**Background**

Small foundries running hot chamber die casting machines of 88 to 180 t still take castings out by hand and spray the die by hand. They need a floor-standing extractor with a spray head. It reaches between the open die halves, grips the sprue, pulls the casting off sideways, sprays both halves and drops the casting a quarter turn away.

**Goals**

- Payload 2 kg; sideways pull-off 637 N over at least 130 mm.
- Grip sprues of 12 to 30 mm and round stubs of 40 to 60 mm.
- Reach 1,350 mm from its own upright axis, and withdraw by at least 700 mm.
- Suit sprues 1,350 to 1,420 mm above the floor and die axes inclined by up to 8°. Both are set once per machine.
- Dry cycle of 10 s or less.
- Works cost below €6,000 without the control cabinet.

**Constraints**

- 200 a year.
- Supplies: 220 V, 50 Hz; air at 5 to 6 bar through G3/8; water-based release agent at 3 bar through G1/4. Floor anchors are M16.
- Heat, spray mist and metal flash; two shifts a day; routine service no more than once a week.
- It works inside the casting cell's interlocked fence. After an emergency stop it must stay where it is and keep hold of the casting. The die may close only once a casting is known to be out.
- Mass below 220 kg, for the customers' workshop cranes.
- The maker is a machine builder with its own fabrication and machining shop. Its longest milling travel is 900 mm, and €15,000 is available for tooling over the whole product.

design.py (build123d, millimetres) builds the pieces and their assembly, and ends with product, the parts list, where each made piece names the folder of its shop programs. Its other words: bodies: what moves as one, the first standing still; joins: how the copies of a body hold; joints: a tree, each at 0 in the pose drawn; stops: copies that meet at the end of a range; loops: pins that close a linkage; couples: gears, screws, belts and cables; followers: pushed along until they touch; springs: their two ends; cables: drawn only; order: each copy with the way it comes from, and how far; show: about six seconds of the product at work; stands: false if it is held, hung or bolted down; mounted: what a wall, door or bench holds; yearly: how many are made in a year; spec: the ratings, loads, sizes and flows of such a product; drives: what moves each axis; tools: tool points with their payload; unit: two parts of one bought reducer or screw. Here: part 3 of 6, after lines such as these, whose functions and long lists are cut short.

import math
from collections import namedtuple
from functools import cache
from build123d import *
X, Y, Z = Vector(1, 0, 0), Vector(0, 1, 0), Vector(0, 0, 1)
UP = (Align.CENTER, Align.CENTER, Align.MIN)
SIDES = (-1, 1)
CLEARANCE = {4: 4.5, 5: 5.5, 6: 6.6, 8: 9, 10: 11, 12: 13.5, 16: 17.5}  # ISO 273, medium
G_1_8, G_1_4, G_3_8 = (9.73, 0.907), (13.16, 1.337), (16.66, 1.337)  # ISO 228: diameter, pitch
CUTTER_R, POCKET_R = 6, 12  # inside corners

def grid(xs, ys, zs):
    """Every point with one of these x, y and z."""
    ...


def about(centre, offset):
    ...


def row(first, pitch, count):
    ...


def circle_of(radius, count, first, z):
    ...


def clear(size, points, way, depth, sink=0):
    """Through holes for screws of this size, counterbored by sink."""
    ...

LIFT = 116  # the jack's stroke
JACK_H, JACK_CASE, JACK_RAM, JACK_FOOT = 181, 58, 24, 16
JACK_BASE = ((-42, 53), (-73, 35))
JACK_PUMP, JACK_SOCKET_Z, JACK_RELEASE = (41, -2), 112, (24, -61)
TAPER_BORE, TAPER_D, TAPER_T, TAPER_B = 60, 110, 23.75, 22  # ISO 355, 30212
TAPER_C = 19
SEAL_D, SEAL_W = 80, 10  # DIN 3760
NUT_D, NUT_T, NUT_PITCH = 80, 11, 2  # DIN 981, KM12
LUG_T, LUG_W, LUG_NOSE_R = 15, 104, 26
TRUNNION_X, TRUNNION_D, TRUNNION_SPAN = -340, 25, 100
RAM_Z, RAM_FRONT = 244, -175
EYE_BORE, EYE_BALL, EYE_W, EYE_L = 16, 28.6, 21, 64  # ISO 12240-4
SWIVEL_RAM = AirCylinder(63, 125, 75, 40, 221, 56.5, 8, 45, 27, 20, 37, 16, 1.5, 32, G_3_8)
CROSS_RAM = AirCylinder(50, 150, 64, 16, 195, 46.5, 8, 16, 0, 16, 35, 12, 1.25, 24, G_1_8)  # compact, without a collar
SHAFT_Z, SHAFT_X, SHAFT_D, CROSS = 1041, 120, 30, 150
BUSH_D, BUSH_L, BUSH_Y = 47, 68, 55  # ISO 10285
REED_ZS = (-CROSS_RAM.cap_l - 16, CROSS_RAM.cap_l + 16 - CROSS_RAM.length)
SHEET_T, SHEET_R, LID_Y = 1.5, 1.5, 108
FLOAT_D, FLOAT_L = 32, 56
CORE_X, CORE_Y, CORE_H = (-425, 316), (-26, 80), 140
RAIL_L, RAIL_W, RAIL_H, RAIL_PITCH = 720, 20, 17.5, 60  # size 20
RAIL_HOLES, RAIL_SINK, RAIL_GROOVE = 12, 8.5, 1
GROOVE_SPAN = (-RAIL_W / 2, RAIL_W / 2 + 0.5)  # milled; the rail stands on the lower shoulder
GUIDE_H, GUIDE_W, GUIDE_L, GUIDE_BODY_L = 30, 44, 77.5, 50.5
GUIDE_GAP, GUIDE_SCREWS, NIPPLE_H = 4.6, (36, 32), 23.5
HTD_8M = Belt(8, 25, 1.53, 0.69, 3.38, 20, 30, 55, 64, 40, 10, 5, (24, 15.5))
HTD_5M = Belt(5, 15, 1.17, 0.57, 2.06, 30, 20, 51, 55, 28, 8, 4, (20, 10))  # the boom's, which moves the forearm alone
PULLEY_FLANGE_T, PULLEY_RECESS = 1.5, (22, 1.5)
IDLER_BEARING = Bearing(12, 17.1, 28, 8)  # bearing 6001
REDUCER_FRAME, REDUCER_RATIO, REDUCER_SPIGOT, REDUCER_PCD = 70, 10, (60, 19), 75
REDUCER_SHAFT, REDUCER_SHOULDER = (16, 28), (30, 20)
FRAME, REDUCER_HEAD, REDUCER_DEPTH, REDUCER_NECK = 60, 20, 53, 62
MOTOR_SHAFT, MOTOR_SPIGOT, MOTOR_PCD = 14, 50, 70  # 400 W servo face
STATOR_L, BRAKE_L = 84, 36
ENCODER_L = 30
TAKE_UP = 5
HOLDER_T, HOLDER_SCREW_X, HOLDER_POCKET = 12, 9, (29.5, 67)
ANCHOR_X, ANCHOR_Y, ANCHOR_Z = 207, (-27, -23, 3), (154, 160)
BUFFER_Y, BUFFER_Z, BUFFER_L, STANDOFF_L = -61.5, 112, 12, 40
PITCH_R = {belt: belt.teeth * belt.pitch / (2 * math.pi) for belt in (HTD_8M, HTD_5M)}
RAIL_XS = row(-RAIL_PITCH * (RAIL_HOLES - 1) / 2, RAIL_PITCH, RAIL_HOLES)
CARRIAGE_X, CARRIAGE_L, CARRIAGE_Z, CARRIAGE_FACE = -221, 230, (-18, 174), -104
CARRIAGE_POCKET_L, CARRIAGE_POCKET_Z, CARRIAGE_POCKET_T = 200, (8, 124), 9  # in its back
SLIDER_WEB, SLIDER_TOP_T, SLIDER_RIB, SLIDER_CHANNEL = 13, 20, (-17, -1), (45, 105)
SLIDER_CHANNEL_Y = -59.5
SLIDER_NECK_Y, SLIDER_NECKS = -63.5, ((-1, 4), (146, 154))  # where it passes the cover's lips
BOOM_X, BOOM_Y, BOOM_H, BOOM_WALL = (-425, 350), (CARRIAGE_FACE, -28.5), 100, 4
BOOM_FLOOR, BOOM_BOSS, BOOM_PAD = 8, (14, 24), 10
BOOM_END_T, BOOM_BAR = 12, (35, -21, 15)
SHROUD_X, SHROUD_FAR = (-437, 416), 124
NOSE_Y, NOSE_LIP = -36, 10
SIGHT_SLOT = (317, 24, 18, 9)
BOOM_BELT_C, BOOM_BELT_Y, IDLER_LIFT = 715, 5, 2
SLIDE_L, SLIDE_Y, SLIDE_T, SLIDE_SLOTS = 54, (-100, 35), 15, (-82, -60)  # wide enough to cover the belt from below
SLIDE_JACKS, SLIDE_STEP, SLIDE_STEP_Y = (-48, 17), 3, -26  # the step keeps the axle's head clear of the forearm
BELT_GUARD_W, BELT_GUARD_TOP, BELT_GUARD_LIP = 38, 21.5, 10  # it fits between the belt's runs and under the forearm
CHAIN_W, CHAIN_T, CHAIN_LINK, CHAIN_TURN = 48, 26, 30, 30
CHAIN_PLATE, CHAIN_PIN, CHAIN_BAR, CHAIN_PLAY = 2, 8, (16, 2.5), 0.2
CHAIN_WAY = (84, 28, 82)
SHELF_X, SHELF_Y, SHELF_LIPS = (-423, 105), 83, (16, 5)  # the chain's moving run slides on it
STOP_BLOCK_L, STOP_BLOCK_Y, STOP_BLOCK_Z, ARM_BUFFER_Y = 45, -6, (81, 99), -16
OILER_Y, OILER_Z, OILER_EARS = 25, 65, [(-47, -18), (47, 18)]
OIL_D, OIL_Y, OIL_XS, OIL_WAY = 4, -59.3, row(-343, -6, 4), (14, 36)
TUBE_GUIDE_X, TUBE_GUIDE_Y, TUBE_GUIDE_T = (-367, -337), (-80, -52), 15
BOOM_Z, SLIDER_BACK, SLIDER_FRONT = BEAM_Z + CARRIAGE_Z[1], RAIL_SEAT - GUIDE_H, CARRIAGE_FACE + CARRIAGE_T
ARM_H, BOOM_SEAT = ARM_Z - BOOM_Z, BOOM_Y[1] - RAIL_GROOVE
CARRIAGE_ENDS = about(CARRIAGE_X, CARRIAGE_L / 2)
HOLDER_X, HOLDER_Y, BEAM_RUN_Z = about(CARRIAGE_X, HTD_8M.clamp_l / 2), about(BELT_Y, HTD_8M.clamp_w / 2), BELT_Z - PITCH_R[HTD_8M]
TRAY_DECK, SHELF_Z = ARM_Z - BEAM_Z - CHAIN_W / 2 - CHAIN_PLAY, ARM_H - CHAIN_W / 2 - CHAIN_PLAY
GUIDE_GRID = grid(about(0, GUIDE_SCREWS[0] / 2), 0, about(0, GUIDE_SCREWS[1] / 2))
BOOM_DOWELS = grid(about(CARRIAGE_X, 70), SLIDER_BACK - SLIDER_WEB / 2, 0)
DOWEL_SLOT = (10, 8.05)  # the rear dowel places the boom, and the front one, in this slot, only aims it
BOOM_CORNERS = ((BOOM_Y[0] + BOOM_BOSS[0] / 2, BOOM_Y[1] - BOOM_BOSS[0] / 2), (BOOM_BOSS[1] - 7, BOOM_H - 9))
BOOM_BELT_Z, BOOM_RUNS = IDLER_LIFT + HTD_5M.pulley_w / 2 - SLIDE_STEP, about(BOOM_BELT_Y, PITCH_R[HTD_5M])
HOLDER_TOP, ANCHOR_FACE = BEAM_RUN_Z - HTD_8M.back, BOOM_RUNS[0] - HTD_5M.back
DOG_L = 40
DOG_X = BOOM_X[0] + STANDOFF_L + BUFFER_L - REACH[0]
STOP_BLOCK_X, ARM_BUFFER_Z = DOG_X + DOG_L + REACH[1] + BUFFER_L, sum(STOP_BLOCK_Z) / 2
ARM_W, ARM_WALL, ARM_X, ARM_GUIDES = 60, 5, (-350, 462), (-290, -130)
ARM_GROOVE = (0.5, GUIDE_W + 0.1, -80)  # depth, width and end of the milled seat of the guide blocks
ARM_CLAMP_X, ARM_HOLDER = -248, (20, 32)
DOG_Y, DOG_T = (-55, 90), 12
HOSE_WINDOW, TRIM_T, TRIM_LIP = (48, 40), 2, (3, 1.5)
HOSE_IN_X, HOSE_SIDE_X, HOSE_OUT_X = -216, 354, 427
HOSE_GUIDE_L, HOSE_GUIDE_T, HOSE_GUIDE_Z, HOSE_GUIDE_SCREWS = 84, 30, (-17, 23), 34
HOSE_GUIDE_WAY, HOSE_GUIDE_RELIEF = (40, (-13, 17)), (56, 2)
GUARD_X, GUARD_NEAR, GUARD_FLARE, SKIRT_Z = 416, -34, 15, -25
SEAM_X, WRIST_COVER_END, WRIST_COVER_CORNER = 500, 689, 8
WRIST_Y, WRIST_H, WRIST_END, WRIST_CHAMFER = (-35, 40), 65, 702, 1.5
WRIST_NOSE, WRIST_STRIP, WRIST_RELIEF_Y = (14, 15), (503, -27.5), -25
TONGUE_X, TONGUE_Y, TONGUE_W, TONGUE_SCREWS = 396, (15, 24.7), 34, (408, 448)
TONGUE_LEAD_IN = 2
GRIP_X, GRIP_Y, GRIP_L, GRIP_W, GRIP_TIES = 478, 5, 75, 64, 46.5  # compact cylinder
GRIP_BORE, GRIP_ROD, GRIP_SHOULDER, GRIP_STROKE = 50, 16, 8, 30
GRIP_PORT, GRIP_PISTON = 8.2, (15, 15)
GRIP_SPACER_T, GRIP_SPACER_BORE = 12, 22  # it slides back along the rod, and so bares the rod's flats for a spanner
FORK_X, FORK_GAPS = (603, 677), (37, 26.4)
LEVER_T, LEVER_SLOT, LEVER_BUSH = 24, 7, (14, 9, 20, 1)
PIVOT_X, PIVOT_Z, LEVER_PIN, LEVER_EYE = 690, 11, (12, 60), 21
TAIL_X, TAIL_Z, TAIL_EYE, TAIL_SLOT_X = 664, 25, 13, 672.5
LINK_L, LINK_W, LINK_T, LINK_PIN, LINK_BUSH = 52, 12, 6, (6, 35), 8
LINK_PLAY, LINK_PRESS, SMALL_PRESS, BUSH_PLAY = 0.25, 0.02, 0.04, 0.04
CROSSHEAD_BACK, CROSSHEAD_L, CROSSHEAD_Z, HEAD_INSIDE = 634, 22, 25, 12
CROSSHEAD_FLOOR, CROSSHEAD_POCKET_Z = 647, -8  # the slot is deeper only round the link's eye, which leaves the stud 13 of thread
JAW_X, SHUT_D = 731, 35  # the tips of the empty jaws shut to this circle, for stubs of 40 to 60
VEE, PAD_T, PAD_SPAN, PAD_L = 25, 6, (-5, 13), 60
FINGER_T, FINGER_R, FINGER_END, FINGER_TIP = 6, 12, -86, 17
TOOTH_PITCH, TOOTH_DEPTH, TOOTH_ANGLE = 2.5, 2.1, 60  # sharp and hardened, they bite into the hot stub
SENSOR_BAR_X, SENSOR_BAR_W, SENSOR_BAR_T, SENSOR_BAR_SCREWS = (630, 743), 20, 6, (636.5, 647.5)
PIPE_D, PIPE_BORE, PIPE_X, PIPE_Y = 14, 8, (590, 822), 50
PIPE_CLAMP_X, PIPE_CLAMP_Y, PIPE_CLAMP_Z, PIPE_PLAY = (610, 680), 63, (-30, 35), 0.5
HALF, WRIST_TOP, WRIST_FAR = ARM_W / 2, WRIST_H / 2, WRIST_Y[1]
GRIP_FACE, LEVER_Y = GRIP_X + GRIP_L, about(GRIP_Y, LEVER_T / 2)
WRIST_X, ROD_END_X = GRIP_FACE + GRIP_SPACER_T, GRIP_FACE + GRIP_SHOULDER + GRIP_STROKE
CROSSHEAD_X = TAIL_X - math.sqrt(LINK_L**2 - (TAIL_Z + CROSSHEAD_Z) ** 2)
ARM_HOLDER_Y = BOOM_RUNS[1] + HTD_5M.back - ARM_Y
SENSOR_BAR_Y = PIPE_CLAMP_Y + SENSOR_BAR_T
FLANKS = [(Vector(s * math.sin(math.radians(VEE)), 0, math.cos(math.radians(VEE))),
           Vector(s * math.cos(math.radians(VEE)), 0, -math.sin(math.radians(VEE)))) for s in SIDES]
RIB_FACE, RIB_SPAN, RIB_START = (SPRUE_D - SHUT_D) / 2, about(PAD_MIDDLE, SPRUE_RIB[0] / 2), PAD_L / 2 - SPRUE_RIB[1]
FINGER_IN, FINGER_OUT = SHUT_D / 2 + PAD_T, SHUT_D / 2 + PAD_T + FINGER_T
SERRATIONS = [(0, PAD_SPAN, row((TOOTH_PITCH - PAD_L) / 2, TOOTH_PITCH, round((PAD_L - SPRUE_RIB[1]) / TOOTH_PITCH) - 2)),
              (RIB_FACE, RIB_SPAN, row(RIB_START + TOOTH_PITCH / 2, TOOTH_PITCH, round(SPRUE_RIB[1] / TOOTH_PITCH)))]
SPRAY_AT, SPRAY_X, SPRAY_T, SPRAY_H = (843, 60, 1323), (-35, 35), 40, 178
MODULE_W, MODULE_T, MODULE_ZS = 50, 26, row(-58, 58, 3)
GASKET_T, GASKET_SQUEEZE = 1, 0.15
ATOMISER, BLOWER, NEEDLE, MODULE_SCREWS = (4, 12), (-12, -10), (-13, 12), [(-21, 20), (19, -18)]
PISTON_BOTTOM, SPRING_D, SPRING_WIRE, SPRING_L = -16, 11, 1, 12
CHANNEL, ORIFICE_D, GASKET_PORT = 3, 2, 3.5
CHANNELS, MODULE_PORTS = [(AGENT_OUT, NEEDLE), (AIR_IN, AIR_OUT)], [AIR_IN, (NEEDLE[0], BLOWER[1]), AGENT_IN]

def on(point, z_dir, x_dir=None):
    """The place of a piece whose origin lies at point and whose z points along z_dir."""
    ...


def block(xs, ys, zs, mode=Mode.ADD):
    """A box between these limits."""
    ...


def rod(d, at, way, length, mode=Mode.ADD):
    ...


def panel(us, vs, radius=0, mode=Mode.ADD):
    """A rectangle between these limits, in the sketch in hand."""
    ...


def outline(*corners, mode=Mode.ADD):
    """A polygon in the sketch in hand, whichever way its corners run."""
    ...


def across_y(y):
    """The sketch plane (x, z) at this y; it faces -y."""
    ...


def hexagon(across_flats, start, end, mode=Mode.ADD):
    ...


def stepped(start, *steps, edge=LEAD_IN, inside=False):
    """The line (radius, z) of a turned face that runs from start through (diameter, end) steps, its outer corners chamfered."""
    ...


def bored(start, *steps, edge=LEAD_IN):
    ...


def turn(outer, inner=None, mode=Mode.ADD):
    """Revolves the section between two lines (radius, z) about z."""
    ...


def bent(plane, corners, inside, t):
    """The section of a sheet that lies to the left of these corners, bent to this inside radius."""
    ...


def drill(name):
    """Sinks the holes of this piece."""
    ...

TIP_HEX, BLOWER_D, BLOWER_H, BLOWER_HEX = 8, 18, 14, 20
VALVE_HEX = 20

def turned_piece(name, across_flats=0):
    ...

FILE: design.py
def make_carriage_holder():
    with BuildPart() as holder:
        block(HOLDER_X, HOLDER_Y, (HOLDER_TOP - HOLDER_T, HOLDER_TOP))
        drill("Carriage holder")
    return holder.part


def make_belt_holder():
    with BuildPart() as holder:
        block(about(ARM_CLAMP_X, HTD_5M.clamp_l / 2), (ARM_HOLDER_Y, ARM_HOLDER_Y + ARM_HOLDER[0]), (-HALF - ARM_HOLDER[1], -HALF))
        drill("Belt holder")
    return holder.part


def make_belt_anchor():
    (near, heel, far), ends = ANCHOR_Y, about(ANCHOR_X, HTD_5M.clamp_l / 2)
    with BuildPart() as anchor:
        block(ends, (heel, far), (CORE_H, ANCHOR_Z[1]))
        block(ends, (near, ANCHOR_FACE), (ANCHOR_Z[0], CARRIAGE_Z[1] + BOOM_BELT_Z + HTD_5M.clamp_w / 2))
        drill("Belt anchor")
    return anchor.part


# ---------------------------------------------------------------- carriage and boom
def slider_section(stock=0):
    """It reaches round the beam's cover, above and below."""
    with BuildSketch() as section:
        panel((SLIDER_BACK - SLIDER_WEB, SLIDER_BACK + stock), (SLIDER_RIB[0], CARRIAGE_Z[1]))
        panel((SLIDER_FRONT, BOOM_Y[1]), (CARRIAGE_Z[1] - SLIDER_TOP_T, CARRIAGE_Z[1] + stock))
        panel((SLIDER_FRONT, SLIDER_BACK), SLIDER_RIB)
        panel((SLIDER_CHANNEL_Y, SLIDER_BACK + stock), SLIDER_CHANNEL, mode=Mode.SUBTRACT)
        for neck in SLIDER_NECKS:
            panel((SLIDER_BACK - SLIDER_WEB, SLIDER_NECK_Y), neck, mode=Mode.SUBTRACT)
    return section.sketch


def make_slider():
    with BuildPart() as slider:
        extrude(Plane.YZ.offset(CARRIAGE_ENDS[0]) * slider_section(), amount=CARRIAGE_L)
        with BuildSketch(across_y(SLIDER_BACK)):  # its ends take the belt's pull from the holder
            panel(about(CARRIAGE_X, HTD_8M.clamp_l / 2 + 0.1), HOLDER_POCKET, CUTTER_R)
        extrude(amount=SLIDER_BACK - HOLDER_Y[0], mode=Mode.SUBTRACT)
        drill("Slider")
    return slider.part


def make_carriage_plate():
    with BuildPart() as plate:
        block(CARRIAGE_ENDS, (CARRIAGE_FACE, SLIDER_FRONT), CARRIAGE_Z)
        with BuildSketch(across_y(SLIDER_FRONT)):
            panel(about(CARRIAGE_X, CARRIAGE_POCKET_L / 2), CARRIAGE_POCKET_Z, POCKET_R)
        extrude(amount=CARRIAGE_POCKET_T, mode=Mode.SUBTRACT)
        drill("Carriage plate")
    return plate.part


def boom_core_section():
    """Extruded box with a pad for the rail and bosses for the screws."""
    near, far = BOOM_Y
    with BuildSketch() as section:
        panel(BOOM_Y, (0, BOOM_H))
        chamfer(section.vertices().group_by(Axis.Y)[-1], 1.5)
        panel((near + BOOM_WALL, far - BOOM_WALL), (BOOM_FLOOR, BOOM_H - BOOM_WALL), mode=Mode.SUBTRACT)
        for y in BOOM_CORNERS[0]:
            panel(about(y, BOOM_BOSS[0] / 2), (BOOM_FLOOR, BOOM_BOSS[1]))
            panel(about(y, BOOM_BOSS[0] / 2), (BOOM_H - BOOM_BOSS[1], BOOM_H - BOOM_WALL))
        panel((near, near + BOOM_PAD), about(BOOM_H / 2, 6))
        panel((far - BOOM_PAD, far), about(ARM_H, RAIL_W / 2))
    return section.sketch


def make_boom_core():
    with BuildPart() as core:
        extrude(Plane.YZ.offset(BOOM_X[0]) * boom_core_section(), amount=BOOM_X[1] - BOOM_X[0])
        block(BOOM_X, (BOOM_SEAT, BOOM_Y[1]), [ARM_H + side for side in GROOVE_SPAN], Mode.SUBTRACT)
        with BuildSketch():  # the oil tubes go down here
            with Locations((sum(OIL_XS) / len(OIL_XS), OIL_Y)):
                SlotCenterToCenter(OIL_XS[0] - OIL_XS[-1], 2 * OIL_D)
        extrude(amount=BOOM_FLOOR, mode=Mode.SUBTRACT)
        with BuildSketch():
            with Locations(BOOM_DOWELS[1]):
                SlotOverall(*DOWEL_SLOT)
        extrude(amount=BOOM_FLOOR, mode=Mode.SUBTRACT)
        drill("Boom core")
    return core.part


def make_boom_nose_plate():
    reach, bottom, top = BOOM_BAR
    with BuildPart() as plate:
        with BuildSketch(Plane.YZ.offset(BOOM_X[1])) as shape:
            panel(BOOM_Y, (0, BOOM_H))
            chamfer(shape.vertices().group_by(Axis.Y)[-1], 2)
            panel((SLIDE_JACKS[0] - 14, reach), (bottom, top), 4)
        extrude(amount=BOOM_END_T)
        drill("Boom nose plate")
    return plate.part


def make_boom_tail_plate():
    reach, bottom, top = BOOM_BAR
    with BuildPart() as plate:
        with BuildSketch(Plane.YZ.offset(BOOM_X[0])) as shape:
            panel((BOOM_Y[0], SHROUD_FAR - SHEET_T), (0, BOOM_H))
            chamfer(shape.vertices().group_by(Axis.Y)[-1], 2)
            panel((SLIDE_JACKS[0] - 14, reach), (bottom, top), 4)
            panel((CHAIN_WAY[0], SHROUD_FAR + CUTTER_R), CHAIN_WAY[1:], CUTTER_R, Mode.SUBTRACT)
            panel(about(OIL_Y, OIL_WAY[0] / 2), about(OILER_Z, OIL_WAY[1] / 2), CUTTER_R, Mode.SUBTRACT)
        extrude(amount=-BOOM_END_T)
        drill("Boom tail plate")
    return plate.part


def make_idler_slide():
    with BuildPart() as slide:
        with BuildSketch():
            panel(about(0, SLIDE_L / 2), SLIDE_Y)
            with Locations(*((0, y) for y in SLIDE_SLOTS)):
                SlotCenterToCenter(2 * TAKE_UP, CLEARANCE[6], mode=Mode.SUBTRACT)
        extrude(amount=-SLIDE_T)
        block(about(0, SLIDE_L / 2), (SLIDE_STEP_Y, SLIDE_Y[1]), (-SLIDE_STEP, 0), Mode.SUBTRACT)
        drill("Idler slide")
    return slide.part


def make_belt_guard():
    """It stands between the belt's runs and reaches back over the pulley, to close the place where the belt runs on."""
    face = SLIDE_L / 2 + SHEET_T
    corners = [(face, -SLIDE_T), (face, BELT_GUARD_TOP), (BELT_GUARD_LIP, BELT_GUARD_TOP)]
    with BuildPart() as guard:
        extrude(bent(across_y(-BELT_GUARD_W / 2), corners, SHEET_R, SHEET_T), amount=BELT_GUARD_W, dir=Y)
        drill("Belt guard")
    return guard.part


def make_stop_block():
    with BuildPart() as stop:
        block((STOP_BLOCK_X, STOP_BLOCK_X + STOP_BLOCK_L), (BOOM_Y[1], STOP_BLOCK_Y), STOP_BLOCK_Z)
        drill("Stop block")
    return stop.part


def make_tube_guide():
    with BuildPart() as guide:
        block(TUBE_GUIDE_X, TUBE_GUIDE_Y, (-TUBE_GUIDE_T, 0))
        drill("Tube guide")
    return guide.part


def make_boom_cover():
    near, top, fold = CARRIAGE_FACE - SHEET_T, BOOM_H + SHEET_T, SHEET_R + SHEET_T
    tail, nose = SHROUD_X
    with BuildPart() as cover:
        extrude(bent(Plane.YZ.offset(tail), [(SHROUD_FAR, 0), (SHROUD_FAR, top), (near, top), (near, 0)], SHEET_R, SHEET_T),
                amount=nose - tail - fold, dir=X)
        extrude(bent(across_y(near + fold), [(nose, 0), (nose, top), (tail, top)], SHEET_R, SHEET_T), amount=SHROUD_FAR - near - 2 * fold, dir=Y)
        block((nose - SHEET_T, nose), (NOSE_Y, SHROUD_FAR), (0, top - NOSE_LIP), Mode.SUBTRACT)  # the forearm comes out here
        with BuildSketch(across_y(near)):
            with Locations(SIGHT_SLOT[:2]):
                SlotOverall(*SIGHT_SLOT[2:])
        extrude(amount=-SHEET_T, mode=Mode.SUBTRACT)
        drill("Boom cover")
    return cover.part


def make_hose_shelf():
    wall, deck = SHROUD_FAR - SHEET_T, SHELF_Z
    corners = [(wall, deck - SHELF_LIPS[0]), (wall, deck), (SHELF_Y + SHEET_T, deck), (SHELF_Y + SHEET_T, deck + SHELF_LIPS[1])]
    with BuildPart() as shelf:
        extrude(bent(Plane.YZ.offset(SHELF_X[0]), corners, SHEET_R, SHEET_T), amount=SHELF_X[1] - SHELF_X[0], dir=X)
        drill("Hose shelf")
    return shelf.part


# ---------------------------------------------------------------- forearm and gripper
HOSE_WINDOWS = [on((HOSE_IN_X, HALF, 0), Y, X), on((HOSE_SIDE_X, HALF, 0), Y, X), on((HOSE_OUT_X, 0, -HALF), -Z, X)]


def make_forearm():
    depth, width, end = ARM_GROOVE
    with BuildPart() as tube:
        with BuildSketch(Plane.YZ.offset(ARM_X[0])):
            Rectangle(ARM_W, ARM_W)
            Rectangle(ARM_W - 2 * ARM_WALL, ARM_W - 2 * ARM_WALL, mode=Mode.SUBTRACT)
        extrude(amount=ARM_X[1] - ARM_X[0])
        with BuildSketch(across_y(-HALF)):
            panel((ARM_X[0] - POCKET_R, end), about(0, width / 2), POCKET_R)
        extrude(amount=-depth, mode=Mode.SUBTRACT)
        for place in HOSE_WINDOWS:
            with BuildSketch(Plane(place)):
                RectangleRounded(*HOSE_WINDOW, CUTTER_R)
            extrude(amount=-ARM_WALL, mode=Mode.SUBTRACT)
        drill("Forearm")
    return tube.part


def make_forearm_dog():
    """It meets the forearm's buffers on one side and tows the chain on the other."""
    with BuildPart() as dog:
        block((DOG_X, DOG_X + DOG_L), DOG_Y, (HALF, HALF + DOG_T))
        drill("Forearm dog")
    return dog.part


def make_hose_guide():
    """It travels with the forearm and carries hoses and leads across the shelf's lip, which they never touch."""
    (width, heights), (relief_w, relief_t) = HOSE_GUIDE_WAY, HOSE_GUIDE_RELIEF
    with BuildPart() as guide:
        block(about(HOSE_IN_X, HOSE_GUIDE_L / 2), (HALF, HALF + HOSE_GUIDE_T), HOSE_GUIDE_Z)
        block(about(HOSE_IN_X, relief_w / 2), (HALF, HALF + relief_t), HOSE_GUIDE_Z, Mode.SUBTRACT)  # room for the edge trim
        with BuildSketch(across_y(HALF)):
            panel(about(HOSE_IN_X, width / 2), heights, CUTTER_R)
        extrude(amount=-HOSE_GUIDE_T, mode=Mode.SUBTRACT)
        drill("Hose guide")
    return guide.part


def skirt(xs, near, flare):
    """A sheet that lies on the wrist and hangs down its near side."""
    top = WRIST_TOP + SHEET_T
    hem = (near - (top - SKIRT_Z) * math.tan(math.radians(flare)), SKIRT_Z)
    extrude(bent(Plane.YZ.offset(xs[0]), [(WRIST_FAR, top), (near, top), hem], SHEET_R, SHEET_T), amount=xs[1] - xs[0], dir=X)


def make_hose_guard():
    with BuildPart() as guard:
        skirt((GUARD_X, SEAM_X - 1), GUARD_NEAR, GUARD_FLARE)
        drill("Hose guard")
    return guard.part


def make_wrist_cover():
    with BuildPart() as cover:
        skirt((SEAM_X + 1, WRIST_COVER_END), WRIST_Y[0] - SHEET_T, 0)
        fillet(cover.edges().filter_by(Axis.Y).group_by(Axis.Z)[0].sort_by(Axis.X)[-1], WRIST_COVER_CORNER)
        drill("Wrist cover")
    return cover.part


def make_wrist_plug():
    """Two tongues, clear of the tube's corners, are drawn against its side walls."""
    with BuildPart() as plug:
        block((TONGUE_X, ARM_X[1]), about(0, TONGUE_Y[1]), about(0, TONGUE_W / 2))
        chamfer(plug.edges().filter_by(Axis.Z).group_by(Axis.X)[0], TONGUE_LEAD_IN)
        block((TONGUE_X, ARM_X[1]), about(0, TONGUE_Y[0]), about(0, TONGUE_W / 2), Mode.SUBTRACT)
        block((ARM_X[1], GRIP_X), (-HALF, WRIST_FAR), about(0, WRIST_TOP))
        drill("Wrist plug")
    return plug.part


def make_cylinder_spacer():
    with BuildPart() as plate:
        with BuildSketch(Plane.YZ.offset(GRIP_FACE)):
            panel(about(GRIP_Y, GRIP_W / 2), about(0, GRIP_W / 2), 4)
        extrude(amount=GRIP_SPACER_T)
        drill("Cylinder spacer")
    return plate.part


def make_wrist_frame():
    """A fork on the cylinder's spacer, with a strip that carries the cover."""
    high, (setback, land) = about(0, WRIST_TOP), WRIST_NOSE
    side = [(WRIST_STRIP[0], WRIST_TOP), (WRIST_END - setback, WRIST_TOP), (WRIST_END, land)]
    with BuildPart() as frame:
        with BuildSketch(across_y(WRIST_FAR)):
            outline(*side, *((x, -z) for x, z in side[::-1]))
        extrude(amount=WRIST_FAR - WRIST_Y[0])
        chamfer(frame.edges().filter_by(Axis.X).group_by(Axis.Z)[-1].sort_by(Axis.Y)[0], WRIST_CHAMFER)
        block((WRIST_STRIP[0], WRIST_X), (WRIST_STRIP[1], WRIST_FAR), high, Mode.SUBTRACT)  # room for the cylinder
        block((FORK_X[0], WRIST_END), (WRIST_Y[0], WRIST_RELIEF_Y), high, Mode.SUBTRACT)
        with BuildSketch(Plane.XY.offset(-WRIST_TOP)):
            panel(FORK_X, about(GRIP_Y, FORK_GAPS[0] / 2), CUTTER_R)  # room for the links
            panel((FORK_X[0] + CUTTER_R, WRIST_END), about(GRIP_Y, FORK_GAPS[1] / 2))  # and for the levers
        extrude(amount=WRIST_H, mode=Mode.SUBTRACT)
        drill("Wrist frame")
    return frame.part


def make_push_sleeve():
    return turned_piece("Push sleeve")


def make_crosshead():
    front, high = CROSSHEAD_BACK + CROSSHEAD_L, about(0, CROSSHEAD_Z + LINK_W / 2)
    with BuildPart() as crosshead:
        block((CROSSHEAD_BACK, front), LEVER_Y, high)
        block((CROSSHEAD_FLOOR, front), about(GRIP_Y, LEVER_SLOT / 2), high, Mode.SUBTRACT)
        with BuildSketch(Plane.YZ.offset(CROSSHEAD_X - LEVER_SLOT)):
            SlotCenterPoint((GRIP_Y, high[0]), (GRIP_Y, CROSSHEAD_POCKET_Z - LEVER_SLOT / 2), LEVER_SLOT)
        extrude(amount=LEVER_SLOT, mode=Mode.SUBTRACT)
        drill("Crosshead")
    return crosshead.part


def make_link():
    with BuildPart() as link:
        with BuildSketch():
            SlotCenterPoint((LINK_L / 2, 0), (0, 0), LINK_W)
        extrude(amount=LINK_T)
        drill("Link")
    return link.part


def flank(side, out, along):
    """A point (x, z) on the jaw's vee: out from the stub's axis, along the flank from where it touches."""
    point = FLANKS[side][0] * out + FLANKS[side][1] * along
    return point.X, point.Z


def apex(out):
    return 0, out / math.cos(math.radians(VEE))


def make_jaw_lever():
    pivot, tail = Vector(PIVOT_X - JAW_X, PIVOT_Z), Vector(TAIL_X - JAW_X, TAIL_Z)
    way = (tail - pivot).normalized()
    taper = math.degrees(math.acos((LEVER_EYE - TAIL_EYE) / 2 / (tail - pivot).length))
    touches = [centre + way.rotate(Axis.Z, s * taper) * d / 2 for centre, d, s in
               ((pivot, LEVER_EYE, 1), (tail, TAIL_EYE, 1), (tail, TAIL_EYE, -1), (pivot, LEVER_EYE, -1))]
    crown = FINGER_R * math.tan(math.radians(VEE)) - FINGER_IN * math.tan(math.radians(VEE))  # flat under the finger's bend
    with BuildPart() as lever:
        with BuildSketch(across_y(0)):
            for centre, d in ((pivot, LEVER_EYE), (tail, TAIL_EYE)):
                with Locations(centre):
                    Circle(d / 2)
            outline(*((p.X, p.Y) for p in touches))
            outline((pivot.X, 1), flank(0, HEAD_INSIDE, FINGER_TIP + 3), apex(HEAD_INSIDE), flank(1, HEAD_INSIDE, FINGER_TIP),
                    flank(1, FINGER_IN, FINGER_TIP), flank(1, FINGER_IN, crown), flank(0, FINGER_IN, crown), flank(0, FINGER_IN, FINGER_TIP + 1),
                    (pivot.X, PIVOT_Z + LEVER_EYE / 2 - 1))
        extrude(amount=LEVER_T / 2, both=True)
        block((tail.X - TAIL_EYE, TAIL_SLOT_X - JAW_X), about(0, LEVER_SLOT / 2), (0, TAIL_Z + TAIL_EYE), Mode.SUBTRACT)  # for the inner link
        drill("Jaw lever")
    return lever.part


def make_finger():
    with BuildPart() as finger:
        corners = [flank(1, FINGER_OUT, FINGER_TIP), apex(FINGER_OUT), flank(0, FINGER_OUT, FINGER_TIP)]
        extrude(bent(across_y(LEVER_T / 2), corners, FINGER_R, FINGER_T), amount=LEVER_Y[1] - FINGER_END, dir=-Y)
        drill("Finger")
    return finger.part


def make_jaw_pad():
    half = TOOTH_DEPTH * math.tan(math.radians(TOOTH_ANGLE / 2))
    with BuildPart() as pad:
        block(PAD_SPAN, about(0, PAD_L / 2), (0, PAD_T))
        block(RIB_SPAN, (RIB_START, PAD_L / 2), (RIB_FACE, 0))
        with BuildSketch(Plane.YZ.offset(PAD_SPAN[0])):
            for face, span, grooves in SERRATIONS:
                for y in grooves:
                    outline((y - half, face), (y + half, face), (y, face + TOOTH_DEPTH))
        extrude(amount=PAD_SPAN[1] - PAD_SPAN[0], mode=Mode.SUBTRACT)
        drill("Jaw pad")
    return pad.part


def make_sensor_bracket():
    with BuildPart() as bracket:
        block(SENSOR_BAR_X, (PIPE_CLAMP_Y, SENSOR_BAR_Y), about(0, SENSOR_BAR_W / 2))
        drill("Sensor bracket")
    return bracket.part


# ---------------------------------------------------------------- spray head
def make_pipe_clamp():
    with BuildPart() as clamp:
        block(PIPE_CLAMP_X, (WRIST_FAR, PIPE_CLAMP_Y), PIPE_CLAMP_Z)
        drill("Pipe clamp")
    return clamp.part


def make_spray_pipe():
    return turned_piece("Spray pipe")


def make_spray_block():
    with BuildPart() as manifold:
        block(SPRAY_X, (0, SPRAY_T), about(0, SPRAY_H / 2))
        drill("Spray block")
    return manifold.part


def make_nozzle_body():
    with BuildPart() as body:
        block(about(0, MODULE_W / 2), (0, MODULE_T), about(0, MODULE_W / 2))
        with BuildSketch(across_y(MODULE_T)):
            for start, end in CHANNELS:
                SlotCenterPoint((Vector(start) + Vector(end)) / 2, end, CHANNEL)
        extrude(amount=CHANNEL, mode=Mode.SUBTRACT)
        drill("Nozzle body")
    return body.part


def make_nozzle_gasket():
    with BuildPart() as gasket:
        with BuildSketch(across_y(MODULE_T)):
            Rectangle(MODULE_W, MODULE_W)
            for places, d in ((MODULE_PORTS, GASKET_PORT), (MODULE_SCREWS, CLEARANCE[4])):
                with Locations(*places):
                    Circle(d / 2, mode=Mode.SUBTRACT)
        extrude(amount=-GASKET_T)
    return gasket.part


def make_air_cap():
    return turned_piece("Air cap")


def make_liquid_tip():
    return turned_piece("Liquid tip", TIP_HEX)


def make_blow_nozzle():
    return turned_piece("Blow nozzle", BLOWER_HEX)


def make_needle():
    return turned_piece("Needle")


def make_valve_cap():
    return turned_piece("Valve cap", VALVE_HEX)


def make_valve_piston():
    return turned_piece("Valve piston")


def make_valve_spring():
    with BuildPart() as spring:
        rod(SPRING_D, (0, 0, 0), Z, SPRING_L)
        rod(SPRING_D - 2 * SPRING_WIRE, (0, 0, 0), Z, SPRING_L, Mode.SUBTRACT)
    return spring.part


# ---------------------------------------------------------------- standard parts
CAP_HEADS = {4: (7, 3), 5: (8.5, 4), 6: (10, 5), 8: (13, 6), 10: (16, 8), 12: (18, 10), 16: (24, 14)}  # ISO 4762: head, key
BUTTON_HEADS = {4: (7.6, 2.2, 2.5), 5: (9.5, 2.75, 3), 6: (10.5, 3.3, 4), 8: (14, 4.4, 5)}  # ISO 7380: head, height, key
THIN_NUTS = {8: (13, 4), 12: (18, 6), 16: (24, 8)}  # ISO 4035: flats, height
LOCK_NUTS = {5: (8, 4.7, 6.2)}  # ISO 7040: flats, height of the hexagon, height
SEALING_NUTS = {6: (10, 5.5), PIPE_D: (17, 16)}  # flats, height
WASHERS = {6: (6.4, 12, 1.6), 16: (17, 30, 3)}  # ISO 7089
Shoulder = namedtuple("Shoulder", "d length thread thread_l head head_h key")
BOOM_AXLE = Shoulder(IDLER_BEARING.bore, IDLER_LIFT + HTD_5M.pulley_w, 10, 13, 17, 2.5, 6)
DOWEL_L, PLUG_L = 18, 8
GUIDE_THREAD, EYE_THREAD = 6, 28
TIE_THREAD, PORT_THREAD = 17, 10
FLOAT_THREAD = 20
GRIP_THREAD, GRIP_STUD, GRIP_REEDS = 16, 70, ((-4, 8), (12, 43))  # the reeds' heights and starts
GRIP_PORTS = grid(0, -GRIP_W / 2, (GRIP_PORT, GRIP_L - GRIP_PORT))
BUFFER_D, BUFFER_STUD = 16, 9
CHAIN_INSIDE, CHAIN_MIDDLE = CHAIN_W / 2 - 2 * CHAIN_PLATE - CHAIN_PLAY, (CHAIN_T / 2 + CHAIN_PLAY, CHAIN_LINK - CHAIN_T / 2 - CHAIN_PLAY)
STANDOFF_STUD, STANDOFF_THREAD = 10, 12
JACK_PISTON = (28, 16)
MOTOR_FLANGE, REDUCER_THREAD, PULLEY_KEY = 7, 11, (5, 5, 25)
SHAFT_THREAD, PULLEY_WASHER = 12.5, (5.5, 20, 2)  # DIN 332 DR M5
PULLEY_KEY_AT = on((REDUCER_SHAFT[0] / 2 - 3, 0, REDUCER_SHOULDER[1] + REDUCER_SHAFT[1] / 2), X, Z)
OUTPUT_END = REDUCER_SHOULDER[1] + REDUCER_SHAFT[1]
MOTOR_HOLES = clear(5, circle_of(MOTOR_PCD / 2, 4, 45, -MOTOR_FLANGE), Z, MOTOR_FLANGE)
REDUCER_TAPS = [*((p, -Z) for p in circle_of(REDUCER_PCD / 2, 4, 45, 0)),
                *((Vector(-REDUCER_NECK, h.at.X, h.at.Y - REDUCER_DEPTH), X) for h in MOTOR_HOLES)]
HOSE_D, THIN_HOSE_D = 8, 6
FITTING_THREAD, FITTING_L = 6, 18
ELBOW_H, LONG_ELBOW_H = 17, 30
ELBOW_L, GLAND_L = 21, 26
JUNCTION_SIZE, AIR_UNIT_SIZE = (76, 80, 66), (60, 64, 30)
TERMINAL_SIZE, MANIFOLD_SIZE = (90, 70, 45), (120, 64, 22)
OILER_SIZE, OIL_OUTLETS = (80, 50, 45), grid(-40, 24, row(10.5, -7, 4))
COLLET_L, OIL_FITTING, NIPPLE_THREAD = 8, (10, 15), 5
JUNCTION_GLAND, AIR_INLET, VALVE_XS = Vector(22, 48, -JUNCTION_SIZE[1] / 2), Vector(21, AIR_UNIT_SIZE[2] + 19, 8), row(-39, 26, 4)
AGENT_SIZE, CLIP_H, CLIP_Y = (22, 24, 32), 14, 13
STRIP_Y, SOCKET_L = (18, 34), 10
# For the reed switches and the casting sensor
TERMINAL_SOCKETS = [Vector(x, TERMINAL_SIZE[2] + SOCKET_L, z) for x, z in ((10, 4), (-10, 4), (4, 22), (18, 22), (32, 22))]
# Push-in ports: where each stands, the way it points and its hose
Port = namedtuple("Port", "at way d")
VALVE_H, COIL_LEAD = 24, (12, 16)
VALVE_PORTS = [Port(Vector(VALVE_XS[k], MANIFOLD_SIZE[2] + VALVE_H, z), Y, d)
               for k, z, d in ((0, -26, HOSE_D), (0, -11, HOSE_D), (1, 30, HOSE_D), (2, 30, THIN_HOSE_D), (3, 30, THIN_HOSE_D), (3, 16, THIN_HOSE_D))]
MANIFOLD_INLETS = [Port(Vector(x, MANIFOLD_SIZE[2] / 2, -MANIFOLD_SIZE[1] / 2), -Z, d) for x, d in ((-45, HOSE_D), (-25, THIN_HOSE_D))]
AIR_OUTLETS = [Port(Vector(s * AIR_UNIT_SIZE[0] / 2, y, z), X * s, HOSE_D) for s, y, z in ((-1, CLIP_Y, -10), (1, 18, 18), (1, 18, -4))]


def screw_size(standard):
    return [float(v) for v in standard.split(" M")[1].split("x")]


@cache
def make_screw(standard):
    d, length = screw_size(standard)
    shank = [(d / 2 - 0.6, -length), (d / 2, 0.6 - length), (d / 2, 0)]
    with BuildPart() as screw:
        if standard.startswith("ISO4762"):
            head, key = CAP_HEADS[d]
            turn([*shank, (head / 2, 0), (head / 2, 0.9 * d), (head / 2 - 0.09 * d, d)])
            hexagon(key, 0.45 * d, d, Mode.SUBTRACT)
        elif standard.startswith("ISO7380"):
            head, height, key = BUTTON_HEADS[d]
            with BuildSketch(Plane.XZ):
                with BuildLine():
                    Polyline((0.2 * head, height), (0, height), (0, -length), *shank, (head / 2, 0), (head / 2, 0.15 * height))
                    ThreePointArc((head / 2, 0.15 * height), (0.38 * head, 0.68 * height), (0.2 * head, height))
                make_face()
            revolve(axis=Axis.Z)
            hexagon(key, 0.3 * height, height, Mode.SUBTRACT)
        elif standard.startswith("ISO4017"):
            turn(shank)
            hexagon(1.5 * d, 0, 0.625 * d)
        elif standard.startswith("ROD"):
            turn(stepped(-length, (d, 0)))
        else:
            turn(shank)
            hexagon(d / 2, -min(0.78 * d, 0.6 * length), 0, Mode.SUBTRACT)
    return screw.part


def nut(d, flats, height):
    corner = flats / 2 / math.cos(math.pi / 6)
    with BuildPart() as ring:
        turn([(flats / 2, 0), (corner + 0.1, 0.08 * flats), (corner + 0.1, height - 0.08 * flats), (flats / 2, height)],
             [(d / 2, 0), (d / 2, height)])
        hexagon(flats, 0, height, Mode.INTERSECT)
    return ring.part


@cache
def make_thin_nut(d):
    return nut(d, *THIN_NUTS[d])


@cache
def make_lock_nut(d):
    flats, height, top = LOCK_NUTS[d]
    with BuildPart() as ring:
        add(nut(d, flats, height))
        turn([(0.47 * flats, height), (0.47 * flats, top - 0.07 * flats), (0.4 * flats, top)], [(d / 2, height), (d / 2, top)])
    return ring.part


def make_sealing_nut(d):
    return nut(d, *SEALING_NUTS[d])


def make_standoff():
    with BuildPart() as standoff:
        turn(stepped(-STANDOFF_STUD, (6, 0)))
        hexagon(10, 0, STANDOFF_L)
        rod(6, (0, 0, STANDOFF_L), -Z, STANDOFF_THREAD, Mode.SUBTRACT)
    return standoff.part


@cache
def make_ring(bore, outside, height):
    """A washer, a plain bush or a ring of a ball bearing."""
    with BuildPart() as ring:
        rod(outside, (0, 0, 0), Z, height)
        rod(bore, (0, 0, 0), Z, height, Mode.SUBTRACT)
    return ring.part


def make_inner_ring(size):
    return make_ring(size.bore, size.race, size.w)


def make_outer_ring(size):
    return make_ring(size.race + 0.4, size.d, size.w)


@cache
def make_dowel(d, length):
    with BuildPart() as dowel:
        turn(stepped(0, (d, length), edge=0.1 * d))
    return dowel.part


def make_flanged_bush():
    outside, length, flange, flange_t = LEVER_BUSH
    with BuildPart() as bush:
        turn(stepped(flange_t - length, (outside + SMALL_PRESS, 0), (flange, flange_t), edge=0),
             bored(flange_t - length, (LEVER_PIN[0] + BUSH_PLAY, flange_t), edge=0))
    return bush.part


def make_o_ring(bore):
    with BuildPart() as ring:
        Torus((bore + 1.5) / 2, 0.75)
    return ring.part


@cache
def make_shoulder_screw(size):
    with BuildPart() as screw:
        turn(stepped(-size.thread_l, (size.thread, -0.2 * size.thread_l), (0.78 * size.thread, 0), (size.d - 0.03, size.length),
                     (size.head, size.length + size.head_h), edge=0.3))
        hexagon(size.key, size.length + size.head_h - 0.8 * size.key, size.length + size.head_h, Mode.SUBTRACT)
    return screw.part


def make_gallery_plug():
    with BuildPart() as plug:
        turn(stepped(-PLUG_L, (10, 0)))
        hexagon(5, -PLUG_L / 2, 0, Mode.SUBTRACT)
    return plug.part


def make_pulley_key():
    width, height, length = PULLEY_KEY
    with BuildPart() as key:
        with BuildSketch():
            SlotOverall(length, width)
        extrude(amount=height)
    return key.part


# ---------------------------------------------------------------- bearings and guides
def make_taper_cup():
    with BuildPart() as cup:
        turn([(TAPER_D / 2 - 1.5, 0), (TAPER_D / 2, 1.5), (TAPER_D / 2, TAPER_C)], [(45.4, 0), (50.5, TAPER_C)])
    return cup.part


def make_taper_cone():
    """Inner ring with its rollers and cage."""
    front = TAPER_T - TAPER_B
    with BuildPart() as cone:
        turn([(37, front), (37, 4), (46.4, 4), (50.4, TAPER_C), (42, TAPER_C + 1.5), (42, TAPER_T)],
             [(TAPER_BORE / 2, front), (TAPER_BORE / 2, TAPER_T - 1.5), (TAPER_BORE / 2 + 1.5, TAPER_T)])
    return cone.part


def make_post_seal():
    r, rim = SEAL_D / 2, TAPER_D / 2
    with BuildPart() as seal:
        with BuildSketch(Plane.XZ):
            outline((rim - 1, 0), (rim, 1), (rim, SEAL_W - 1), (rim - 1, SEAL_W), (rim - 4, SEAL_W), (rim - 4, 3), (r + 4, 3), (r + 4, SEAL_W - 0.5),
                    (r + 2, SEAL_W - 0.5), (r, 7), (r + 2, 3), (r + 2, 0))
        revolve(axis=Axis.Z)
    return seal.part


def make_post_nut():
    with BuildPart() as ring:
        turn([(NUT_D / 2, 0), (NUT_D / 2, NUT_T - 2), (NUT_D / 2 - 3.5, NUT_T)], [(TAPER_BORE / 2, 0), (TAPER_BORE / 2, NUT_T)])
        with PolarLocations(NUT_D / 2, 4):
            Box(6, 7, NUT_T, align=UP, mode=Mode.SUBTRACT)
    return ring.part


def make_ball_bush():
    with BuildPart() as bush:
        turn(stepped(-BUSH_L / 2, (BUSH_D, -25.85), (BUSH_D - 2.5, -24), (BUSH_D, 24), (BUSH_D - 2.5, 25.85), (BUSH_D, BUSH_L / 2), edge=0),
             bored(-BUSH_L / 2, (SHAFT_D + 0.04, BUSH_L / 2), edge=0))
    return bush.part


def rail_section(play):
    w, waist = RAIL_W / 2 + play, RAIL_W / 2 - 2.7 + play
    side = [(w, 0), (w, 8), (waist, 10), (waist, 12), (w, 14), (w, RAIL_H - 1 + play), (w - 1, RAIL_H + play)]
    with BuildSketch(Plane.YZ) as section:
        outline(*side, *((-y, z) for y, z in side[::-1]))
    return section.sketch


def make_rail():
    with BuildPart() as rail:
        extrude(rail_section(0), amount=RAIL_L / 2, both=True)
        with Locations(*grid(RAIL_XS, 0, RAIL_H)):
            CounterBoreHole(3, 4.75, RAIL_SINK)
    return rail.part


def make_guide_block():
    with BuildPart() as guide:
        block(about(0, GUIDE_BODY_L / 2), about(0, GUIDE_W / 2), (GUIDE_GAP, GUIDE_H))
        block(about(0, GUIDE_L / 2), about(0, GUIDE_W / 2 - 0.7), (GUIDE_GAP, GUIDE_H - 1.3))  # end caps with wipers
        extrude(rail_section(0.05), amount=GUIDE_L / 2, both=True, mode=Mode.SUBTRACT)
        for p in GUIDE_GRID:
            rod(5, (p.X, p.Z, GUIDE_H), -Z, GUIDE_THREAD, Mode.SUBTRACT)
        rod(6, (-GUIDE_L / 2, 0, NIPPLE_H), X, NIPPLE_THREAD + 2, Mode.SUBTRACT)  # oil inlet
    return guide.part


def make_rod_end():
    with BuildPart() as eye:
        rod(38, (0, 0, -7.5), Z, 15)
        rod(21, (-12, 0, 0), -X, EYE_L - 12)
        with BuildSketch(Plane.YZ.offset(-EYE_L)):
            RegularPolygon(11, 6, major_radius=False)
        extrude(amount=8)
        rod(SWIVEL_RAM.thread, (-EYE_L, 0, 0), X, EYE_THREAD, Mode.SUBTRACT)
        Sphere(EYE_BALL / 2 + 0.03, mode=Mode.SUBTRACT)
    return eye.part


def make_rod_end_ball():
    with BuildPart() as ball:
        Sphere(EYE_BALL / 2)
        Box(EYE_BALL, EYE_BALL, EYE_W, mode=Mode.INTERSECT)
        Cylinder(EYE_BORE / 2, EYE_W, mode=Mode.SUBTRACT)
    return ball.part

# ---------------------------------------------------------------- jack, cylinders and absorbers
def make_jack_body():
    with BuildPart() as jack:
        with BuildSketch():
            panel(*JACK_BASE, 14)
        extrude(amount=JACK_FOOT, taper=8)
        turn([(JACK_CASE / 2 + 6, JACK_FOOT), (JACK_CASE / 2 + 2, 40), (JACK_CASE / 2, 40), (JACK_CASE / 2, 150), (JACK_CASE / 2 - 9, 162),
              (JACK_CASE / 2 - 9, JACK_H - 8)])
        rod(18, (*JACK_PUMP, JACK_FOOT), Z, 50)  # pump
        rod(11, (*JACK_PUMP, JACK_FOOT), Z, JACK_SOCKET_Z - JACK_FOOT)
        rod(21, (JACK_PUMP[0], JACK_PUMP[1] + 10, JACK_SOCKET_Z), -Y, 34)  # the handle's socket
        rod(15, (JACK_PUMP[0], JACK_PUMP[1] - 8, JACK_SOCKET_Z), -Y, 16, Mode.SUBTRACT)
        rod(10, (*JACK_RELEASE, JACK_FOOT), Z, 7)  # release screw
        rod(JACK_RAM + 0.1, (0, 0, JACK_FOOT), Z, JACK_H, Mode.SUBTRACT)
        rod(JACK_PISTON[0] + 0.1, (0, 0, JACK_FOOT), Z, JACK_PISTON[1] + LIFT, Mode.SUBTRACT)
    return jack.part


def make_jack_ram():
    with BuildPart() as ram:
        turn(stepped(JACK_FOOT, (JACK_PISTON[0], JACK_FOOT + JACK_PISTON[1]), (JACK_RAM, JACK_H - 6), (JACK_RAM + 2, JACK_H)))
    return ram.part


def cylinder_ports(size):
    return grid(0, size.cap / 2, (-size.cap_l / 2, size.cap_l / 2 - size.length))


def cylinder_ties(size):
    return grid(about(0, size.ties / 2), about(0, size.ties / 2), 0)


def make_cylinder_caps(size):
    """End caps and tie rods; the rod leaves along z."""
    with BuildPart() as caps:
        for z in (-size.cap_l, -size.length):
            with BuildSketch(Plane.XY.offset(z)):
                RectangleRounded(size.cap, size.cap, 5)
            extrude(amount=size.cap_l)
        for p in cylinder_ties(size):
            rod(size.tie_d, p, -Z, size.length)
            rod(size.tie_d, p, -Z, TIE_THREAD, Mode.SUBTRACT)
        rod(size.collar, (0, 0, 0), Z, size.collar_l)
        z = TRUNNION_X - RAM_FRONT
        block(about(0, TRUNNION_SPAN / 2 - 0.2), about(0, size.cap / 2 + 6), about(z, 15))
        rod(TRUNNION_D - 0.04, (-TRUNNION_SPAN / 2 - LUG_T, 0, z), X, TRUNNION_SPAN + 2 * LUG_T)
        rod(size.bore + 6, (0, 0, z - 15), Z, 30, Mode.SUBTRACT)
        rod(size.rod + 0.1, (0, 0, size.collar_l), -Z, size.collar_l + size.cap_l, Mode.SUBTRACT)
        for p in cylinder_ports(size):
            rod(size.port[0], p, -Y, PORT_THREAD, Mode.SUBTRACT)
    return caps.part


def make_compact_cylinder(size):
    """Body with its reed switches; the rod leaves along z."""
    with BuildPart() as body:
        with BuildSketch():
            RectangleRounded(size.cap, size.cap, 4)
        extrude(amount=-size.length)
        for z in REED_ZS:
            block(about(0, 3), (-size.cap / 2 - 7, -size.cap / 2), about(z, 12))
        rod(size.bore, (0, 0, -size.cap_l), -Z, size.length - 2 * size.cap_l, Mode.SUBTRACT)
        rod(size.rod + 0.1, (0, 0, 0), -Z, size.cap_l, Mode.SUBTRACT)
        for p in cylinder_ties(size):
            rod(size.tie_d, p, -Z, TIE_THREAD, Mode.SUBTRACT)
        for p in cylinder_ports(size):
            rod(size.port[0], p, -Y, PORT_THREAD, Mode.SUBTRACT)
    return body.part


def make_cylinder_barrel(size):
    with BuildPart() as barrel:
        rod(size.bore + 6, (0, 0, -size.cap_l), -Z, size.length - 2 * size.cap_l)
        rod(size.bore, (0, 0, -size.cap_l), -Z, size.length - 2 * size.cap_l, Mode.SUBTRACT)
    return barrel.part


def make_cylinder_rod(size):
    """Rod and piston, drawn in."""
    with BuildPart() as piston:
        turn(stepped(size.cap_l - size.length, (size.bore - 0.1, -size.cap_l - size.stroke), (size.rod, size.shoulder),
                     (size.thread, size.shoulder + size.thread_l)))
    return piston.part


def make_floating_joint():
    with BuildPart() as joint:
        turn(stepped(0, (18, 20), (FLOAT_D, FLOAT_L), edge=1))
        hexagon(17, 0, 20, Mode.ADD)
        rod(CROSS_RAM.thread, (0, 0, 0), Z, FLOAT_THREAD, Mode.SUBTRACT)
        rod(12, (0, 0, FLOAT_L), -Z, FLOAT_THREAD, Mode.SUBTRACT)
    return joint.part


def make_grip_cylinder():
    with BuildPart() as body:
        with BuildSketch():
            RectangleRounded(GRIP_W, GRIP_W, 4)
            with GridLocations(GRIP_TIES, GRIP_TIES, 2, 2):
                Circle(3.4, mode=Mode.SUBTRACT)
        extrude(amount=GRIP_L)
        for height, start in GRIP_REEDS:
            block((GRIP_W / 2, GRIP_W / 2 + 7), about(height, 3), (start, start + 24))
        rod(GRIP_BORE, (0, 0, GRIP_PISTON[0]), Z, GRIP_PISTON[1] + GRIP_STROKE, Mode.SUBTRACT)
        rod(GRIP_ROD + 0.1, (0, 0, GRIP_L), -Z, GRIP_L - GRIP_PISTON[0], Mode.SUBTRACT)
        for p in GRIP_PORTS:
            rod(G_1_8[0], p, Y, 7, Mode.SUBTRACT)
    return body.part


def make_grip_rod():
    with BuildPart() as piston:
        turn(stepped(GRIP_PISTON[0], (GRIP_BORE - 0.1, sum(GRIP_PISTON)), (GRIP_ROD, GRIP_L + GRIP_SHOULDER)))
        for s in SIDES:  # spanner flats
            block(about(0, GRIP_ROD), (s * 7, s * GRIP_ROD), (GRIP_L + 2, GRIP_L + GRIP_SHOULDER), Mode.SUBTRACT)
        rod(10, (0, 0, GRIP_L + GRIP_SHOULDER), -Z, GRIP_THREAD, Mode.SUBTRACT)
    return piston.part


def make_absorber_body(size):
    with BuildPart() as body:
        turn(stepped(-size.length, (size.thread, 0), edge=1))
        rod(size.rod + 0.1, (0, 0, 0), -Z, size.stroke + 20, Mode.SUBTRACT)
    return body.part


def make_absorber_knob(size):
    with BuildPart() as knob:
        turn(stepped(-size.length - size.knob_l, (size.thread + 2, -size.length - 8), (size.thread - 5, -size.length - 6),
                     (size.thread, -size.length), edge=1.5))
    return knob.part


def make_absorber_rod(size):
    with BuildPart() as plunger:
        turn(stepped(-20, (size.rod, size.stroke), (size.cap, size.stroke + size.cap_l), edge=1))
    return plunger.part


def make_absorber_nut(size):
    return nut(size.thread, size.nut, size.nut_t)


def make_buffer():
    with BuildPart() as buffer:
        turn(stepped(-BUFFER_STUD, (6, 0), (BUFFER_D, BUFFER_L)))
    return buffer.part


# ---------------------------------------------------------------- reach drive
def make_reducer_housing():
    """Right-angle planetary reducer: the output leaves along z, the motor sits on the -x face."""
    with BuildPart() as housing:
        with BuildSketch():
            RectangleRounded(REDUCER_FRAME, REDUCER_FRAME, 4)
        extrude(amount=-REDUCER_HEAD)
        with BuildSketch(Plane.XY.offset(-REDUCER_HEAD)):
            RectangleRounded(FRAME, FRAME, 4)
        extrude(amount=REDUCER_HEAD - REDUCER_DEPTH - FRAME / 2)
        block((-REDUCER_NECK, 0), about(0, FRAME / 2), about(-REDUCER_DEPTH, FRAME / 2))
        rod(REDUCER_SPIGOT[0] - 0.02, (0, 0, 0), Z, REDUCER_SPIGOT[1])
        rod(REDUCER_SHOULDER[0] + 0.1, (0, 0, -9), Z, REDUCER_SPIGOT[1] + 9, Mode.SUBTRACT)
        rod(36.1, (0, 0, -9), -Z, REDUCER_DEPTH + 6, Mode.SUBTRACT)
        rod(MOTOR_SPIGOT, (-REDUCER_NECK, 0, -REDUCER_DEPTH), X, 4, Mode.SUBTRACT)
        rod(20, (-REDUCER_NECK, 0, -REDUCER_DEPTH), X, 5, Mode.SUBTRACT)
        rod(26.1, (4.9 - REDUCER_NECK, 0, -REDUCER_DEPTH), X, REDUCER_NECK - 4.9, Mode.SUBTRACT)
        for p, way in REDUCER_TAPS:
            rod(5, p, way, REDUCER_THREAD, Mode.SUBTRACT)
    return housing.part


def make_reducer_output():
    with BuildPart() as shaft:
        turn(stepped(-REDUCER_DEPTH - 14.9, (36, -9.1), REDUCER_SHOULDER, (REDUCER_SHAFT[0], OUTPUT_END)))
        rod(5, (0, 0, OUTPUT_END), -Z, SHAFT_THREAD, Mode.SUBTRACT)
        with BuildSketch(Plane(PULLEY_KEY_AT)):
            SlotOverall(PULLEY_KEY[2], PULLEY_KEY[0])
        extrude(amount=PULLEY_KEY[1], mode=Mode.SUBTRACT)
    return shaft.part


def make_reducer_input():
    """Keyed hub and bevel pinion, in the motor's frame."""
    with BuildPart() as hub:
        turn(stepped(5, (26, REDUCER_NECK - 18.5)), bored(5, (MOTOR_SHAFT, 31), (0, REDUCER_NECK - 18.5)))
        block((0, MOTOR_SHAFT / 2 + 2.3), about(0, PULLEY_KEY[0] / 2), (5, 31), Mode.SUBTRACT)
    return hub.part


def motor_case(start, length, corner):
    with BuildSketch(Plane.XY.offset(start)) as case:
        Rectangle(FRAME, FRAME)
        chamfer(case.vertices(), corner)
    extrude(case.sketch, amount=-length)


def make_motor_stator():
    with BuildPart() as stator:
        motor_case(0, MOTOR_FLANGE, 1.5)
        motor_case(-MOTOR_FLANGE, STATOR_L - MOTOR_FLANGE, 17)
        rod(MOTOR_SPIGOT - 0.02, (0, 0, 0), Z, 3)
        block(about(0, 10), (FRAME / 2, FRAME / 2 + 12), (6 - STATOR_L, 30 - STATOR_L))  # power socket
        rod(MOTOR_SHAFT + 0.1, (0, 0, 3), -Z, STATOR_L + 3, Mode.SUBTRACT)
        rod(30.6, (0, 0, -14), -Z, STATOR_L - 24, Mode.SUBTRACT)
        for h in MOTOR_HOLES:
            rod(h.d, h.at, h.way, h.depth, Mode.SUBTRACT)
    return stator.part


def make_motor_rotor():
    with BuildPart() as rotor:
        turn(stepped(-STATOR_L - BRAKE_L - 12, (MOTOR_SHAFT, 11 - STATOR_L), (30, -15), (MOTOR_SHAFT, 30)))
        block((0, MOTOR_SHAFT / 2 + 2), about(0, PULLEY_KEY[0] / 2), (8, 28))  # key
    return rotor.part


def make_motor_brake():
    with BuildPart() as brake:
        motor_case(-STATOR_L, BRAKE_L, 17)
        block(about(0, 8), (FRAME / 2, FRAME / 2 + 10), (-STATOR_L - 26, -STATOR_L - 10))  # brake socket
        rod(MOTOR_SHAFT + 0.1, (0, 0, -STATOR_L), -Z, BRAKE_L, Mode.SUBTRACT)
    return brake.part


def make_motor_encoder():
    start = -STATOR_L - BRAKE_L
    with BuildPart() as encoder:
        motor_case(start, ENCODER_L, 18)
        block(about(0, 9), (FRAME / 2, FRAME / 2 + 12), (start - 25, start - 5))  # signal socket
        rod(MOTOR_SHAFT + 0.1, (0, 0, start), -Z, 13, Mode.SUBTRACT)
    return encoder.part


def toothed_rim(size):
    with BuildSketch(Plane.XY.offset(PULLEY_FLANGE_T - size.pulley_w / 2)) as rim:
        Circle(PITCH_R[size] - size.land)
        with PolarLocations(PITCH_R[size], size.teeth, start_angle=90 + 180 / size.teeth):
            SlotOverall(2 * (size.land + size.tooth + 0.1), 0.64 * size.pitch, mode=Mode.SUBTRACT)
    extrude(rim.sketch, amount=size.pulley_w - 2 * PULLEY_FLANGE_T)
    for s in SIDES:
        rod(size.flange_d, (0, 0, s * size.pulley_w / 2), -Z * s, PULLEY_FLANGE_T)
